Subject: Blanking panel for two free rack units

Hello,

We run server rooms with 19-inch racks, and hot exhaust air comes back to the server intakes through every gap between machines. We need a toolless blanking panel that closes two free units (2U). We expect to take 100,000 a year.

One technician fits and removes it by hand from the cold aisle, with the rack running and machines directly above and below. These must not be moved. Pushing it home should take no more than 60 N. It must stay put under a 10 N tug at either end, and it should need a release on purpose before it comes right off.

The racks follow EIA-310. The panel is 482.6 mm wide and has a space of 88.9 mm in height. The rails have 9.5 mm square holes; the outermost ones of the two units are 465.1 ±1.6 mm apart across the rack and 76.2 mm apart in height. The opening between the rails is 450 to 452 mm, and the rails are 1.5 to 3 mm thick. The panel should sit tight in all of them, without rattling.

The door leaves 30 mm in front of the rails. Behind them, please stay within 35 mm. Technicians carry boxes of these, so keep each panel under 200 g.

The panel should close the whole opening, rail holes included. The pressure between the aisles reaches 50 Pa, and the air behind the panel 60 °C. People lean on panels: a push of 50 N on the middle of the face may make it give, but must not break it, push it out of place or leave it bent. The material must meet UL 94 V-0. Our racks are black, and the panel should match.

Regards,
Data centre operations

**Design reasoning**

The air itself asks little. At 50 Pa on 0.483 x 0.088 m the panel feels 2 N. Hands set the real loads: 50 N on the face, a tug at one end, and the push that seats it. The hard part is the fit, because the rails vary by 2 mm in opening and by a factor of two in thickness, and nothing can be screwed.

**A stiff face for 200 g**

A flat plastic plate that used up the whole 200 g would be 4 mm thick, and by simple beam theory it would sag nearly 90 mm under the 50 N. It needs flanges. In steel, a panel with 21 mm flanges has to be 0.4 mm thick to stay under 200 g, and it still needs separate spring catches. Four per panel would be 400,000 a year to fit. I choose one moulding in black flame-retardant ABS, V-0 grade, with the catches moulded on.

The wall is 2 mm. The face stands 13 mm in front of the rails and the long flanges run 8 mm behind them, so they are 21 mm deep. That section has a second moment of about 8,000 mm⁴. Over 450 mm, 50 N gives 50 x 450³ / (48 x 2,300 x 8,000) = 5 mm of sag and about 12 MPa at the flange edges. The push lands on one half of the face, so local bending comes on top. Seven cross ribs at 55 mm pitch rise into gussets at the flanges, and a long rib runs behind a shallow V groove at mid-height. All are 1.2 mm thick, 60% of the wall, to limit sink.

At each end the face steps back to two crowned pads, which cover the rail's holes, except a narrow strip of one beside the thumb tab, and rest on the rail with their rims. The panel is 88.1 mm high, which leaves 0.4 mm to the unit boundary above and below.

**Finding the holes**

Four tapered pegs, crosses of two ribs, enter the outermost holes. They are 9.1 mm high in a 9.5 mm hole, so the panel can rise or drop 0.2 mm and still clears its neighbours. Sideways, four close pegs would jam when the holes are 1.6 mm off. So the right pair is 8.3 mm wide and locates with 0.6 mm of play each way, while the left pair is 4 mm wide and floats with 2.75 mm. Together they accept 3.35 mm of error: 1.6 mm in the holes and 1.3 mm by which the panel outgrows the rack at 60 °C, which leaves 0.45 mm for moulding shrinkage wherever the opening lets the panel shift sideways. Left pegs 6.2 mm wide would accept 2.25 mm in all, too little when warm.

**Gripping the rail's edge**

The catches hook behind the inner edges of the rails. The obvious arm points straight back from the face, but its hook must sit just behind the rail, so only about 14 mm of arm is free. With a 1.75 mm leaf bent 6 mm, the strain is 1.5 x 1.75 x 6 / 14² = 8%, too much for ABS. I lay the arms along the rail's edge instead, with 28 mm free and about 26 mm to the hook. The same sum gives 2.3%, close to yield, and only while a hook rides over the rail with the panel hard to one side. The leaf tapers from about 2.2 mm at the root to 1.2 mm at the tip, which evens out the stress. A stop just over 6 mm behind the tip prevents overbending.

The hooks reach 4.3 mm past a 450 mm opening; at 2.8 mm, one arm could hold as little as 3 N in the widest racks. A 22° slope bears on the rail's rear edge and takes up its thickness, and a 50° face behind it holds. Each arm has two hook fins, the inner one 0.5 mm back, so that both bear when the arm is bent.

An arm gives about 2,300 x 13.5 x 1.75³ / (4 x 26³) = 2.4 N/mm. With a 35° lead-in and a friction of 0.3 (17°), three arms bent 4.3 mm need 3 x 2.4 x 4.3 x tan 52° = 40 N to seat. The latch has a gentler slope and adds a few newtons, so I reckon with about 45 N. That sum takes the leaf at its mean thickness, and the thicker root makes it stiffer. A rough figure from the model is 25 N for 6.2 mm at the tip, or 4 N/mm, and the three arms would then need 3 x 4 x 4.3 x tan 52° = 66 N. The sums below keep to 2.4 N/mm unless they say otherwise.

**Letting go with one thumb**

Four such arms would hold the panel, but any hard tug would take it off. One corner must lock. Latches at both ends would lock better, but each needs a window in the front that leaks air. I put one at the upper right and arms at the other three corners.

The latch is a U spring. Its outer leg carries a hook with an 85° face, runs forward through the pad and ends in a thumb tab 19.5 mm wide. A pull on the panel loads the hook outside the leg, which opens the U and draws the hook further in. Pressing the tab closes the U until the tab meets the hood beside it, after 6.5 mm.

The U turns about 20 mm behind the rail face, 16 mm from the hook's crest and 42 mm from the tab's end, so the hook moves 6.5 x 16 / 42 = 2.5 mm. It reaches 2 mm past the edge in a 450 mm opening. If the U turned at 12 mm, the hook would move only 1.5 mm and not come free there. A guide at the right end stops the panel before the hook can reach more than 2.2 mm, so about 0.25 mm is always spare.

For the pull, four hoods rise about 12 mm from the face. Three are open toward the ends, with fingertip pockets 8.5 mm deep, so nobody has to reach between neighbours. The fourth is shut and backs the tab. The right thumb presses the tab while a finger hooks the pocket below it.

**One cavity, two slides**

At some 40 s a shot, 100,000 panels take 1,100 hours a year, so one cavity is enough. The mould parts at the rail face. A slide at each end forms the finger pockets and frees the arms, which is why the arms lie open toward the ends. The latch's hook is formed by steel through the tab's window, so the window is wider than the hook, and its sides lean 3° where steel shuts on steel. The edge gate sits on the lower flange, out of sight. The melt runs about 260 mm to the far corner, 130 wall thicknesses.

The mould's delicate spot is the steel blade inside the U: 1.8 to 3.1 mm thick and 27 mm deep, with melt pressing on its side. It must be supported at its edges.

Nothing is bought in or assembled. The panel is ejected, trimmed at the gate, cooled flat, tried in a gauge with thin and thick rails, and packed with its catches free.

**Check against the brief**

The changes called for below are not in the model yet; those to the latch, its hood and the right pegs hold up its release.

- Width 482.6 mm, height 88.1 mm in 88.9: met.
- Holes 465.1 ±1.6 mm apart: the pegs alone accept ±3.35. In a 450 mm opening, though, the right guide lets the panel shift only 0.2 mm, so holes 1.6 mm too far apart just fit, with nothing left for moulding tolerance; to be tested. The right pegs must be 7.9 mm wide, for 0.2 mm more play each way, but only together with the new latch below, as the present one would lose 0.2 mm of its catch.
- Depth: met, with 25 mm in front of the rails (30 allowed) and 29 mm behind (35).
- Mass: met, 155 g.
- No tools, neighbours left in place: met.
- Push-in up to 60 N: about 45 N by the sum, but about 70 N with the latch if the arms are as stiff as 4 N/mm, which would miss it; to be tested. The leaves must then be thinned until they give the 2.4 N/mm reckoned with here.
- Tug of 10 N: met at the left by the sum, missed at the latch's corner in some of the widest racks. A tug on one pocket falls mostly on one arm. In a 452 mm opening with the holes too far apart, the panel can be forced 1.2 mm to the right, where its guide stops it. One arm at the left then holds 2.4 x (4.3 - 1 - 1.2) x tan 67° = 12 N; with a reach of 2.8 mm it would hold 2.4 x 0.6 x tan 67° = 3 N. With the holes too close together, the panel can be forced 1.4 mm to the left. The arm at the lower right then holds 2.4 x (4.3 - 1 - 1.4) x tan 67° = 11 N, but the latch above it has no catch, as below. With the 7.9 mm pegs that arm would hold only 2.4 x (4.3 - 1 - 1.6) x tan 67° = 9.6 N, so the share of the tug that the new latch takes must be worked out before they are changed. Pulling off takes 3 x 2.4 x 4.3 x tan 67° = 73 N, or 122 N at 4 N/mm, and the strain reaches 2.3%, close to yield; the pull, and the hold when warm and after many fittings, are to be tested.
- Release on purpose: met at the latch's corner only, and not in every rack. A tug of 24 to 64 N frees the left end, and whether the latch then keeps the panel in the rack is to be tested. In a 452 mm opening, with the panel forced left, the latch has only 0.4 mm of catch, and none if the holes lie 1 mm closer together. The latch's hook must stand 1 mm farther out and the tab travel 9 mm to free it (9 x 16 / 42 = 3.4 mm, for a reach of up to 3.2 mm), so the hood's side and the U's inner leg must stand 2.5 mm farther in. The wall that ties the lower arm to the U's brace would then stand in the outer leg's way and must move too. The U's strain has to be worked out, and the release tried in a 450 mm opening.
- Tight on all rails: missed at the latch. With a 452 mm opening and 1.5 mm rails the arms are still bent 1.5 mm, but the latch doesn't touch, and its corner can move up to 2 mm. Moved out as above, the latch bears here too. On 3 mm rails in a 450 mm opening the arms stay bent 3.1 mm, and creep more.
- Push of 50 N: I estimate up to 9 mm of sag and about 20 MPa with local bending, well below yield; to be tested. It stays in place, as the pads lap the rails by (482.6 - 452) / 2 = 15 mm at each end.
- Opening closed: missed. The window round the tab leaves about 185 mm² open, or 1 l/s at 50 Pa, and moving the hood's side in as above adds 2.5 x 22 = 55 mm². The 0.4 mm of clearance above and below the panel is not sealed either. The buyer should say whether this may stay or is worth foam strips.
- 60 °C: met for the fit by the sum; creep of the bent arms is to be tested. ABS outgrows steel by 0.033 mm per degree over this length. With 0.7 mm in all, the guides would touch both rails from about 43 °C and bow the face. So the left guides and the flanges end 1.7 mm short of the rail in a 450 mm opening, which makes 1.9 mm with the right guide's 0.2 mm. Where holes 1.6 mm too close together keep the right guide 0.4 mm off its rail, 1.5 mm is left, good for 1.5 / 0.033 = 45 degrees, or up to about 67 °C. The pegs accept 0.6 + 2.75 = 3.35 mm, enough for 1.6 mm of error and 1.3 mm of growth.
- Black: met, coloured through.
- UL 94 V-0: to be checked for the grade at 0.8 mm, since the rating goes by thickness and the ribs thin to 0.9 mm at their tips, the U's braces to about 0.8 mm.

design.py (build123d, millimetres) builds the pieces and their assembly, and ends with product, the parts list, where each made piece names the folder of its shop programs. Its other words: bodies: what moves as one, the first standing still; order: each copy with the way it comes from, and how far; show: about six seconds of the product at work; stands: false if it is held, hung or bolted down; mounted: what a wall, door or bench holds; part_of: the larger machine; limbs: a latch, tab or flap that bends as part of its piece; yearly: how many are made in a year; spec: the ratings, loads, sizes and flows of such a product; tools: tool points with their payload.

FILE: design.py
"""2U toolless blanking panel for 19-inch racks: one moulding of flame-retardant ABS.

x runs along the panel and z up, from its middle; the rail faces lie at y = 0, and the front is toward -y.
Four pegs carry it. Three snap arms clamp it to the rails by their inner edges, and a thumb latch locks it there.
"""
from functools import cache
from math import cos, radians, sin, sqrt, tan

from build123d import *


# Rack: EIA-310, 19 inch, square holes
U = 44.45
WIDTH, HEIGHT = 482.6, 2 * U - 0.8
HOLES_X, HOLES_Z, HOLE = 465.1, 76.2, 9.5  # the outer holes of two units
RAIL_EDGE = 450 / 2  # the least opening; the snap arms' hooks reach far enough for 452, the latch's not always
RAIL_THIN, RAIL_THICK = 1.5, 3

# Shell
END, TOP, BAND = WIDTH / 2, HEIGHT / 2, HEIGHT / 4
WALL, DRAFT, RIB_DRAFT, SHUT_OFF = 2, 1, 0.5, 3
FACE, STEP = 13, 220.5  # the face stands before the rails, and steps down to the pads
CORNER_R, STEP_R, EDGE_R, INSIDE_R, GROOVE = 2, 1, 0.8, 0.5, 0.8
FLANGE_END, FLANGE_DEPTH = 223.3, 8  # also guides the left end, with room for the panel to outgrow the rack when warm
OVER = 5  # how far a body runs on before it is trimmed

# End pads and finger hoods
PAD, CROWN, CROWN_R, CROWN_BLEND = 8, 3.5, 35, 10
HOOD_HEIGHT, HOOD_R, HOOD_SLOPE, HOOD_BLEND = 12.5, 22.5, 24, 4
POCKET_BACK, POCKET_WIDTH = 212, 39.5
CORING_LENGTH, CORING_WIDTH = 4.5, 1.6  # hollow in the web between the left pockets

# Pegs, for the EIA-310 square holes
PEG_SPAN, PEG_TIP, PEG_LENGTH, PEG_RIB = HOLE - 0.4, 6, 8, 1
PEG_RIGHT, PEG_LEFT = 8.3, 4  # widths: the right pair locates and the left floats, for holes 465.1 +-1.6 apart, for shrinkage and for heat

# Ribs
RIB, RIB_HEIGHT, RIB_COUNT, RIB_PITCH = 1.2, 6, 7, 55
GUSSET, GUSSET_TIP = 8, 5

# Hooks: a gentle slope, sprung against the rail's rear edge, takes up its thickness; a steeper face behind it holds
SNAP_HOOK = dict(preload=2.5, take_up=22, knee_y=RAIL_THICK, hold=50, reach=4.3)  # lets go under a pull
LATCH_HOOK = dict(preload=0.5, take_up=15, knee_y=RAIL_THICK + 0.5, hold=85, reach=2)  # locks
LEAD_IN, LAND = 35, 0.5
GUIDE_X = RAIL_EDGE - 0.2  # the right end is guided closely, so that the tab always frees its hook

# Snap arms: tapered leaves along the rail's edge, where the end slides can form them, on walls that stand under the hoods
ARM_X, ARM_ROOT, ARM_TIP, ARM_DEPTH, ROOT_R = 220.3, 2.6, 1.6, 15, 2.5
POST_Z, ROOT_Z, TIP_Z, SLIT_ROOT, SLIT_TIP = 1.5, 3, 31.5, 1.8, 1.1
FIN, FIN_PITCH, STAGGER = 1.5, 3, 0.5  # the inner fin stands back, so that both bear when the arm is bent
STOP_GAP, STOP_Y = 6, 5

# Thumb latch
TAB_X, TAB_FRONT, TAB_WIDTH, TAB = 227, 22, 19.5, 1.5
LEAF, LOOP, LOOP_DEPTH, JOG, WINDOW_GAP = 1.8, 2.3, 26, 4.5, 2
SHOULDER, TAB_ROOT, NECK_X = TAB_X + TAB + 0.2, 2.5, 223.8  # the neck clears the inner leg until the tab meets the hood
BRACE, BRACE_Z, BRACE_FOOT = 1.7, 7, 198
PIVOT_Y, PRESS, FLEX, RIDE, ARM_RIDE = 20, 8.8, 13.5, 7, 10.5  # where the bent U turns; degrees: the tab to its hood, an arm to its stop, the latch and an arm over the rail's edge


def lean(length, angle=RIB_DRAFT):
    return length * tan(radians(angle))


def step_x(y):
    """Where the drafted step between face and pad lies."""
    return STEP + lean(FACE + y)


def within(shape, x=(-WIDTH, WIDTH), y=(-WIDTH, WIDTH), z=(-WIDTH, WIDTH)):
    """The edges of a shape that lie wholly in a box."""
    return shape.edges().filter_by(lambda edge: all(low < value < high for t in (0, 0.5, 1) for value, (low, high) in zip(edge @ t, (x, y, z))))


def prism(x0, x1, z0, z1, y0, y1, draft=RIB_DRAFT):
    """A rectangle at y0 that narrows toward y1."""
    with BuildPart() as body:
        with BuildSketch(Plane(((x0 + x1) / 2, y0, (z0 + z1) / 2), x_dir=(1, 0, 0), z_dir=(0, y1 - y0, 0))):
            Rectangle(x1 - x0, z1 - z0)
        extrude(amount=abs(y1 - y0), taper=draft)
    return body.part


@cache
def arch(inset):
    """The face of one band with its hood, a slanted cylinder; inset from the outside."""
    c, s = cos(radians(HOOD_SLOPE)), sin(radians(HOOD_SLOPE))
    with BuildPart() as body:
        with BuildSketch(Plane((STEP, HOOD_R / c - FACE - HOOD_HEIGHT, BAND), x_dir=(s, c, 0), z_dir=(c, -s, 0))):
            Circle(HOOD_R - inset)
        extrude(amount=U, both=True)
        split(bisect_by=Plane.XZ)
        with Locations((0, inset - FACE, -OVER)):
            Box(END, FACE - inset, TOP + 2 * OVER, align=Align.MIN)
        split(bisect_by=Plane.YZ.offset(STEP + OVER), keep=Keep.BOTTOM)
        face = body.faces().filter_by(Plane.XZ).sort_by(Axis.Y)[0]
        fillet(face.edges().filter_by(GeomType.ELLIPSE), HOOD_BLEND + inset)
    return body.part


@cache
def pad(inset):
    """The crowned end pad of one band; it rises toward the hood, as draft for the pocket's slide."""
    with BuildPart() as body:
        with BuildSketch(Plane.YZ.offset(END)) as section:
            with Locations((CROWN_R - PAD - CROWN, BAND)):
                Circle(CROWN_R - inset)
            with Locations((inset - PAD, -OVER)):
                Rectangle(2 * CROWN_R, TOP + 2 * OVER, align=Align.MIN)
            fillet(section.vertices().group_by(Axis.X)[0].sort_by(Axis.Y)[1:3], CROWN_BLEND + inset)
        extrude(amount=END - POCKET_BACK + OVER, dir=(-1, -lean(1), 0), both=True)
    return body.part


def outline(inset):
    """The drafted side and end walls of one quarter."""
    with BuildPart() as body:
        with BuildSketch(Plane.XZ):
            RectangleRounded(WIDTH - 2 * inset, HEIGHT - 2 * inset, max(CORNER_R - inset, EDGE_R))
        extrude(amount=FACE + HOOD_HEIGHT + OVER, taper=DRAFT)
        split(bisect_by=Plane.XY)
        split(bisect_by=Plane.YZ)
    return body.part


def groove(depth):
    """Half of the V between the bands, over face, step and pad."""
    x = STEP - depth
    with BuildPart() as body:
        with BuildSketch():
            Polygon((-U, -U), (END + U, -U), (END + U, depth - PAD + lean(U)), (step_x(-PAD) - depth, depth - PAD - lean(END - x)),
                    (x, depth - FACE), (-U, depth - FACE), align=None)
        extrude(amount=OVER, taper=45)
    return body.part


@cache
def pocket():
    """The room for a fingertip under a hood, drafted toward its mouth."""
    with BuildPart() as body:
        with BuildSketch(Plane((STEP + WALL, 0, BAND), x_dir=(0, 1, 0), z_dir=(-1, 0, 0))):
            Rectangle(2 * U, POCKET_WIDTH)
        extrude(amount=STEP + WALL - POCKET_BACK, taper=DRAFT)
        add(arch(WALL).rotate(Axis((STEP, -FACE, 0), (0, 0, 1)), -DRAFT), mode=Mode.INTERSECT)
    return body.part


def peg(width):
    """A tapered cross for a 9.5 mm square hole, rooted in the pad."""
    with BuildPart() as body:
        for y in (-FACE, RAIL_THICK, PEG_LENGTH):
            wide, high = (min(PEG_TIP if y == PEG_LENGTH else HOLE, span - 2 * lean(y)) for span in (width, PEG_SPAN))
            rib = PEG_RIB + 2 * lean(PEG_LENGTH - y)
            with BuildSketch(Plane.XZ.offset(-y)):
                with Locations((HOLES_X / 2, HOLES_Z / 2)):
                    Rectangle(wide, rib)
                    Rectangle(rib, high)
        loft(ruled=True)
        add(pad(WALL / 2), mode=Mode.INTERSECT)
    return body.part


@cache
def quarter(open_hood):
    """One band from the middle to the right end. Its hood is open for a fingertip, or shut behind the thumb tab."""
    step = Plane((STEP, -FACE, 0), z_dir=(1, -lean(1), 0))
    at_step, at_pad = (STEP - STEP_R, STEP + STEP_R), (-PAD - STEP_R, STEP_R - PAD)
    with BuildPart() as room:
        add(arch(WALL))
        split(bisect_by=Plane(((POCKET_BACK if open_hood else STEP) - WALL, -FACE, 0), z_dir=step.z_dir), keep=Keep.BOTTOM)
        add(pad(WALL))
        add(outline(WALL), mode=Mode.INTERSECT)
        fillet(within(room, y=(-U, -WALL), z=(TOP - WALL - EDGE_R, U)).sort_by(SortBy.LENGTH)[-2:], INSIDE_R)
        add(groove(GROOVE + sqrt(2) * WALL), mode=Mode.SUBTRACT)
    with BuildPart() as shell:
        add(arch(0))
        split(bisect_by=step, keep=Keep.BOTTOM)
        fillet(within(shell, x=at_step, y=(-U, WALL - FACE)), STEP_R)
        if open_hood:
            add(pocket(), mode=Mode.SUBTRACT)
        add(pad(0))
        fillet(within(shell, x=at_step, y=at_pad), STEP_R)
        if open_hood:
            fillet(within(shell, x=(POCKET_BACK - EDGE_R, POCKET_BACK + EDGE_R), y=at_pad), EDGE_R)
        add(outline(0), mode=Mode.INTERSECT)
        fillet(within(shell, y=(-U, -WALL), z=(TOP - EDGE_R, U)) + within(shell, x=(END - EDGE_R, WIDTH), y=(-U, -WALL)), EDGE_R)
        add([groove(GROOVE), room.part], mode=Mode.SUBTRACT)
        add(prism(-FLANGE_END, FLANGE_END, TOP - WALL, TOP, 0, FLANGE_DEPTH, DRAFT))
        split(bisect_by=Plane.YZ)
    return shell.part


def slit():
    """The round-ended slit at the rail face that frees an arm; it widens outward, as draft for the slide."""
    with BuildPart() as body:
        for x in (ARM_X - ARM_ROOT - ROOT_R / 2, END + U):
            grow = lean(x - ARM_X, DRAFT)
            root, tip = ROOT_Z + LAND - grow, TIP_Z + LAND + grow
            with BuildSketch(Plane.YZ.offset(x)) as section:
                Polygon((0, root), (SLIT_ROOT + grow, root), (SLIT_TIP + grow, tip), (0, tip), align=None)
                fillet(section.vertices().group_by(Axis.Y)[0], EDGE_R)
        loft()
    return body.part


def hook(preload, take_up, knee_y, hold, reach):
    """From the rail face up the take-up slope, along the holding face, and over the crest."""
    foot, knee = (RAIL_EDGE + preload + lean(y - RAIL_THIN, take_up) for y in (RAIL_THIN - LAND, knee_y))
    crest = RAIL_EDGE + reach
    crest_y = knee_y + lean(crest - knee, 90 - hold)
    return [(foot, 0), (foot, RAIL_THIN - LAND), (knee, knee_y), (crest, crest_y), (crest, crest_y + LAND)]


def snap(guide):
    """A cross wall, slit at the rail face into a springy arm with two hook fins and a stop. The post at its root reaches out to guide the panel between the rails."""
    *_, (crest, crest_y) = points = hook(**SNAP_HOOK)
    x, back, foot = ARM_X - ARM_TIP / 2, ARM_X - ARM_ROOT, POCKET_BACK - WALL / 2
    with BuildPart() as fin:
        with BuildSketch():
            Polygon((x, -FACE), (crest + lean(FACE), -FACE), (crest, 0), (x, 0), align=None)
            Polygon((x, 0), *points[:-1], (crest, ARM_DEPTH), (x, ARM_DEPTH), align=None)
        extrude(amount=TOP)
        add(prism(0, WIDTH, TIP_Z - FIN, TIP_Z, -FACE, U), mode=Mode.INTERSECT)
    with BuildPart() as body:
        with BuildSketch(Plane.XZ.offset(FACE)) as section:
            Polygon((back, -ROOT_Z), (ARM_X, -ROOT_Z), (ARM_X, TIP_Z), (ARM_X - ARM_TIP, TIP_Z), (back, ROOT_Z), align=None)
            with Locations((foot, POST_Z)):
                Rectangle(guide + lean(FACE) - foot, ROOT_Z - POST_Z, align=Align.MIN)
            fillet(section.vertices().sort_by_distance((ARM_X - ARM_ROOT / 2, ROOT_Z + LAND))[:2], ROOT_R)
        extrude(amount=-FACE - ARM_DEPTH, taper=RIB_DRAFT)
        with Locations((0, 0, 0), (-STAGGER, 0, -FIN_PITCH)):
            add(fin)
        split(bisect_by=Plane((crest, crest_y, 0), z_dir=(1, lean(1, LEAD_IN), 0)), keep=Keep.BOTTOM)
        split(bisect_by=Plane.XY)
        add(slit(), mode=Mode.SUBTRACT)
        add(prism(foot - LAND, ARM_X - ARM_TIP - STOP_GAP, TIP_Z - 2 * FIN_PITCH, TIP_Z, -FACE, STOP_Y))
        add(pad(WALL / 2), mode=Mode.INTERSECT)
    return body.part


def latch_sides():
    """Between the sides of the latch: drafted along the tab, and more along the U, where steel shuts on steel."""
    half = TAB_WIDTH / 2 + lean(TAB_FRONT)
    with BuildPart() as body:
        with BuildSketch(Plane.YZ.shift_origin((0, 0, BAND))):
            Polygon((-U, 0), (U, 0), (U, half - lean(U, SHUT_OFF)), (0, half), (-U, half - lean(U)), align=None)
            mirror(about=Plane.XZ)
        extrude(amount=END)
    return body.part


def latch():
    """A U spring behind the shut hood. Its outer leg has a hook for the rail's edge, is stiffened by a long nose, and ends in the thumb tab."""
    root, inner, outer, slot = WALL - FACE, step_x(LOOP_DEPTH), GUIDE_X - LEAF, LOOP_DEPTH + WALL - LOOP
    with BuildPart() as spring:
        with BuildSketch() as profile:
            with BuildLine():
                Polyline((step_x(slot), slot), (step_x(root), root), (step_x(root) - WALL, root), (inner - WALL, LOOP_DEPTH))
                SagittaArc((inner - WALL, LOOP_DEPTH), (GUIDE_X, LOOP_DEPTH), (GUIDE_X - inner + WALL) / 2)
                Polyline((GUIDE_X, LOOP_DEPTH), *reversed(hook(**LATCH_HOOK)), (SHOULDER, 0), (TAB_X + TAB, -TAB_FRONT), (TAB_X, -TAB_FRONT),
                         (SHOULDER - TAB_ROOT, -JOG), (NECK_X, -LAND), (outer, slot))
                SagittaArc((step_x(slot), slot), (outer, slot), (outer - step_x(slot)) / 2)
            make_face()
            fillet([*profile.vertices().group_by(Axis.Y)[0], profile.vertices().sort_by_distance((RAIL_EDGE, 0))[0]], INSIDE_R)
        extrude(amount=TOP, dir=(0, 0, 1))
        add(latch_sides(), mode=Mode.INTERSECT)
    with BuildPart() as braces:  # hold the inner leg, so that the hook follows the tab, and tie the lower arm's post to it
        front = -FACE - HOOD_HEIGHT
        with BuildSketch():
            Polygon((BRACE_FOOT, front), (STEP - WALL / 2, front), (STEP - WALL / 2, LOOP_DEPTH + WALL / 2), align=None)
        extrude(amount=TOP)
        add([prism(0, WIDTH, z - BRACE / 2, z + BRACE / 2, front, U) for z in (BAND - BRACE_Z, BAND + BRACE_Z)], mode=Mode.INTERSECT)
        add(prism(ARM_X - ARM_ROOT - lean(HOOD_HEIGHT), ARM_X + lean(HOOD_HEIGHT), -POST_Z, BAND - BRACE_Z, front, ARM_DEPTH))
        add(split(arch(WALL / 2), Plane.YZ.offset(STEP - WALL / 2), Keep.BOTTOM, Mode.PRIVATE) + pad(WALL / 2), mode=Mode.INTERSECT)
    return [spring.part, braces.part]


def window(side=Keep.TOP):
    """The opening in the pad through which the tab stands, or the wall on the other side of the step. Its sides lean, as steel shuts on steel behind them."""
    half = TAB_WIDTH / 2 + WINDOW_GAP
    with BuildPart() as body:
        add(prism(STEP - WALL, SHOULDER + WINDOW_GAP, BAND - half, BAND + half, -FACE - WALL, 0, SHUT_OFF))
        split(bisect_by=Plane((STEP, -FACE, 0), z_dir=(1, -lean(1), 0)), keep=side)
    return body.part


def ribs():
    """Cross ribs that rise into gussets at the flanges, and a long rib behind the groove."""
    root, top, side = WALL / 2 - FACE, WALL - FACE + RIB_HEIGHT, TOP - WALL
    with BuildPart() as rib:
        add(prism(-RIB / 2, RIB / 2, -side - WALL / 2, side + WALL / 2, root, GUSSET_TIP))
        with BuildSketch(Plane.YZ):
            Polygon((top, GUSSET - side), (GUSSET_TIP, LAND - side), (GUSSET_TIP, side - LAND), (top, side - GUSSET), align=None)
        extrude(amount=RIB, both=True, mode=Mode.SUBTRACT)
        with Locations((0, root, 0)):  # a strip of the front wall, to round the root into
            Box(OVER, WALL / 2, HEIGHT - EDGE_R, align=(Align.CENTER, Align.MIN, Align.CENTER))
        fillet(rib.faces().filter_by(Plane.XZ).sort_by(Axis.Y)[1].inner_wires().edges(), INSIDE_R)
    with BuildPart() as grid:
        with GridLocations(RIB_PITCH, 0, RIB_COUNT, 1):
            add(rib)
        add(prism(WALL / 2 - POCKET_BACK, POCKET_BACK - WALL / 2, -RIB / 2, RIB / 2, root + GROOVE, top))
    return grid.part


@cache
def make_panel():
    with BuildPart() as panel:
        # upper right, with the thumb latch
        add([quarter(False), peg(PEG_RIGHT)])
        add(window(), mode=Mode.SUBTRACT)
        add(latch())
        add(window(Keep.BOTTOM))  # up to the rail face the latch's inner leg is as wide as the window
        # lower right and left end, with the snap arms
        mirror(quarter(True) + snap(GUIDE_X) + peg(PEG_RIGHT), Plane.XY)
        left = mirror(quarter(True) + snap(FLANGE_END) + peg(PEG_LEFT), Plane.YZ)
        mirror(left, Plane.XY)
        add(ribs())
        add(prism(-POCKET_BACK - CORING_LENGTH, -POCKET_BACK, -CORING_WIDTH / 2, CORING_WIDTH / 2, 0, WALL + GROOVE - FACE), mode=Mode.SUBTRACT)
    return panel.part


if __name__ == "__main__":
    panel = make_panel()
    assembly = Compound(children=[
        Location((0, 0, TOP)) * panel,  # Panel-1
    ])

ARMS = {"upper left snap": (-1, 1), "lower left snap": (-1, -1), "lower right snap": (1, -1)}
product = {
    "name": "2U toolless rack blanking panel",
    "yearly": 100000,
    "pieces": {"Panel": {"folder": "panel", "material": "ABS V0", "finish": "black plastic"}},
    "bodies": {"panel": ["Panel-1"]},
    "limbs": [
        {"name": "latch", "of": "Panel-1", "at": [GUIDE_X - LEAF / 2, PIVOT_Y, TOP + BAND], "axis": [0, 0, -1], "range": [0, PRESS],
         "box": [[GUIDE_X - LEAF - 1, -TAB_FRONT - 1, BAND - TAB_WIDTH / 2 - 0.5], [SHOULDER + 0.5, PIVOT_Y, BAND + TAB_WIDTH / 2 + 0.5]]},
        *[{"name": name, "of": "Panel-1", "at": [x * (ARM_X - ARM_ROOT / 2), (SLIT_ROOT + ARM_DEPTH) / 2, TOP + z * (ROOT_Z + ROOT_R)], "axis": [0, -x * z, 0], "range": [0, FLEX],
           "box": list(zip(sorted((x * (ARM_X - ARM_ROOT - LAND), x * (RAIL_EDGE + SNAP_HOOK["reach"] + LAND))), (SLIT_TIP / 2, ARM_DEPTH + 1), sorted((z * (ROOT_Z + ROOT_R), z * (TIP_Z + 1)))))}
          for name, (x, z) in ARMS.items()]],
    "order": [{"put": ["Panel-1"]}],
    "show": [{"move": {"latch": RIDE, **dict.fromkeys(ARMS, ARM_RIDE)}, "seconds": 1.2},  # pushed home: the hooks ride over the rails
             {"move": {"latch": 0, **dict.fromkeys(ARMS, 0)}, "seconds": 0.6},
             {"move": {"latch": PRESS}, "seconds": 1.5},  # taken off: the thumb unlocks the latch, and a pull frees the arms
             {"move": dict.fromkeys(ARMS, ARM_RIDE), "seconds": 1.2},
             {"move": {"latch": 0, **dict.fromkeys(ARMS, 0)}, "seconds": 1.5}],
    "stands": False,
    "mounted": ["Panel-1"],
    "part_of": "19-inch rack",
    "spec": {"size": [WIDTH, None, HEIGHT], "grams": 155, "mates": [["Panel-1", "rack 19 2U"]],
             "swap": {"pull": [0, -1, 0], "grip": "Panel-1", "release": "latch", "tools": False},
             "loads": [{"on": "Panel-1", "newtons": 50, "way": [0, 1, 0], "at": [0, -FACE, TOP + BAND]}]},  # a hand's push on the face
}
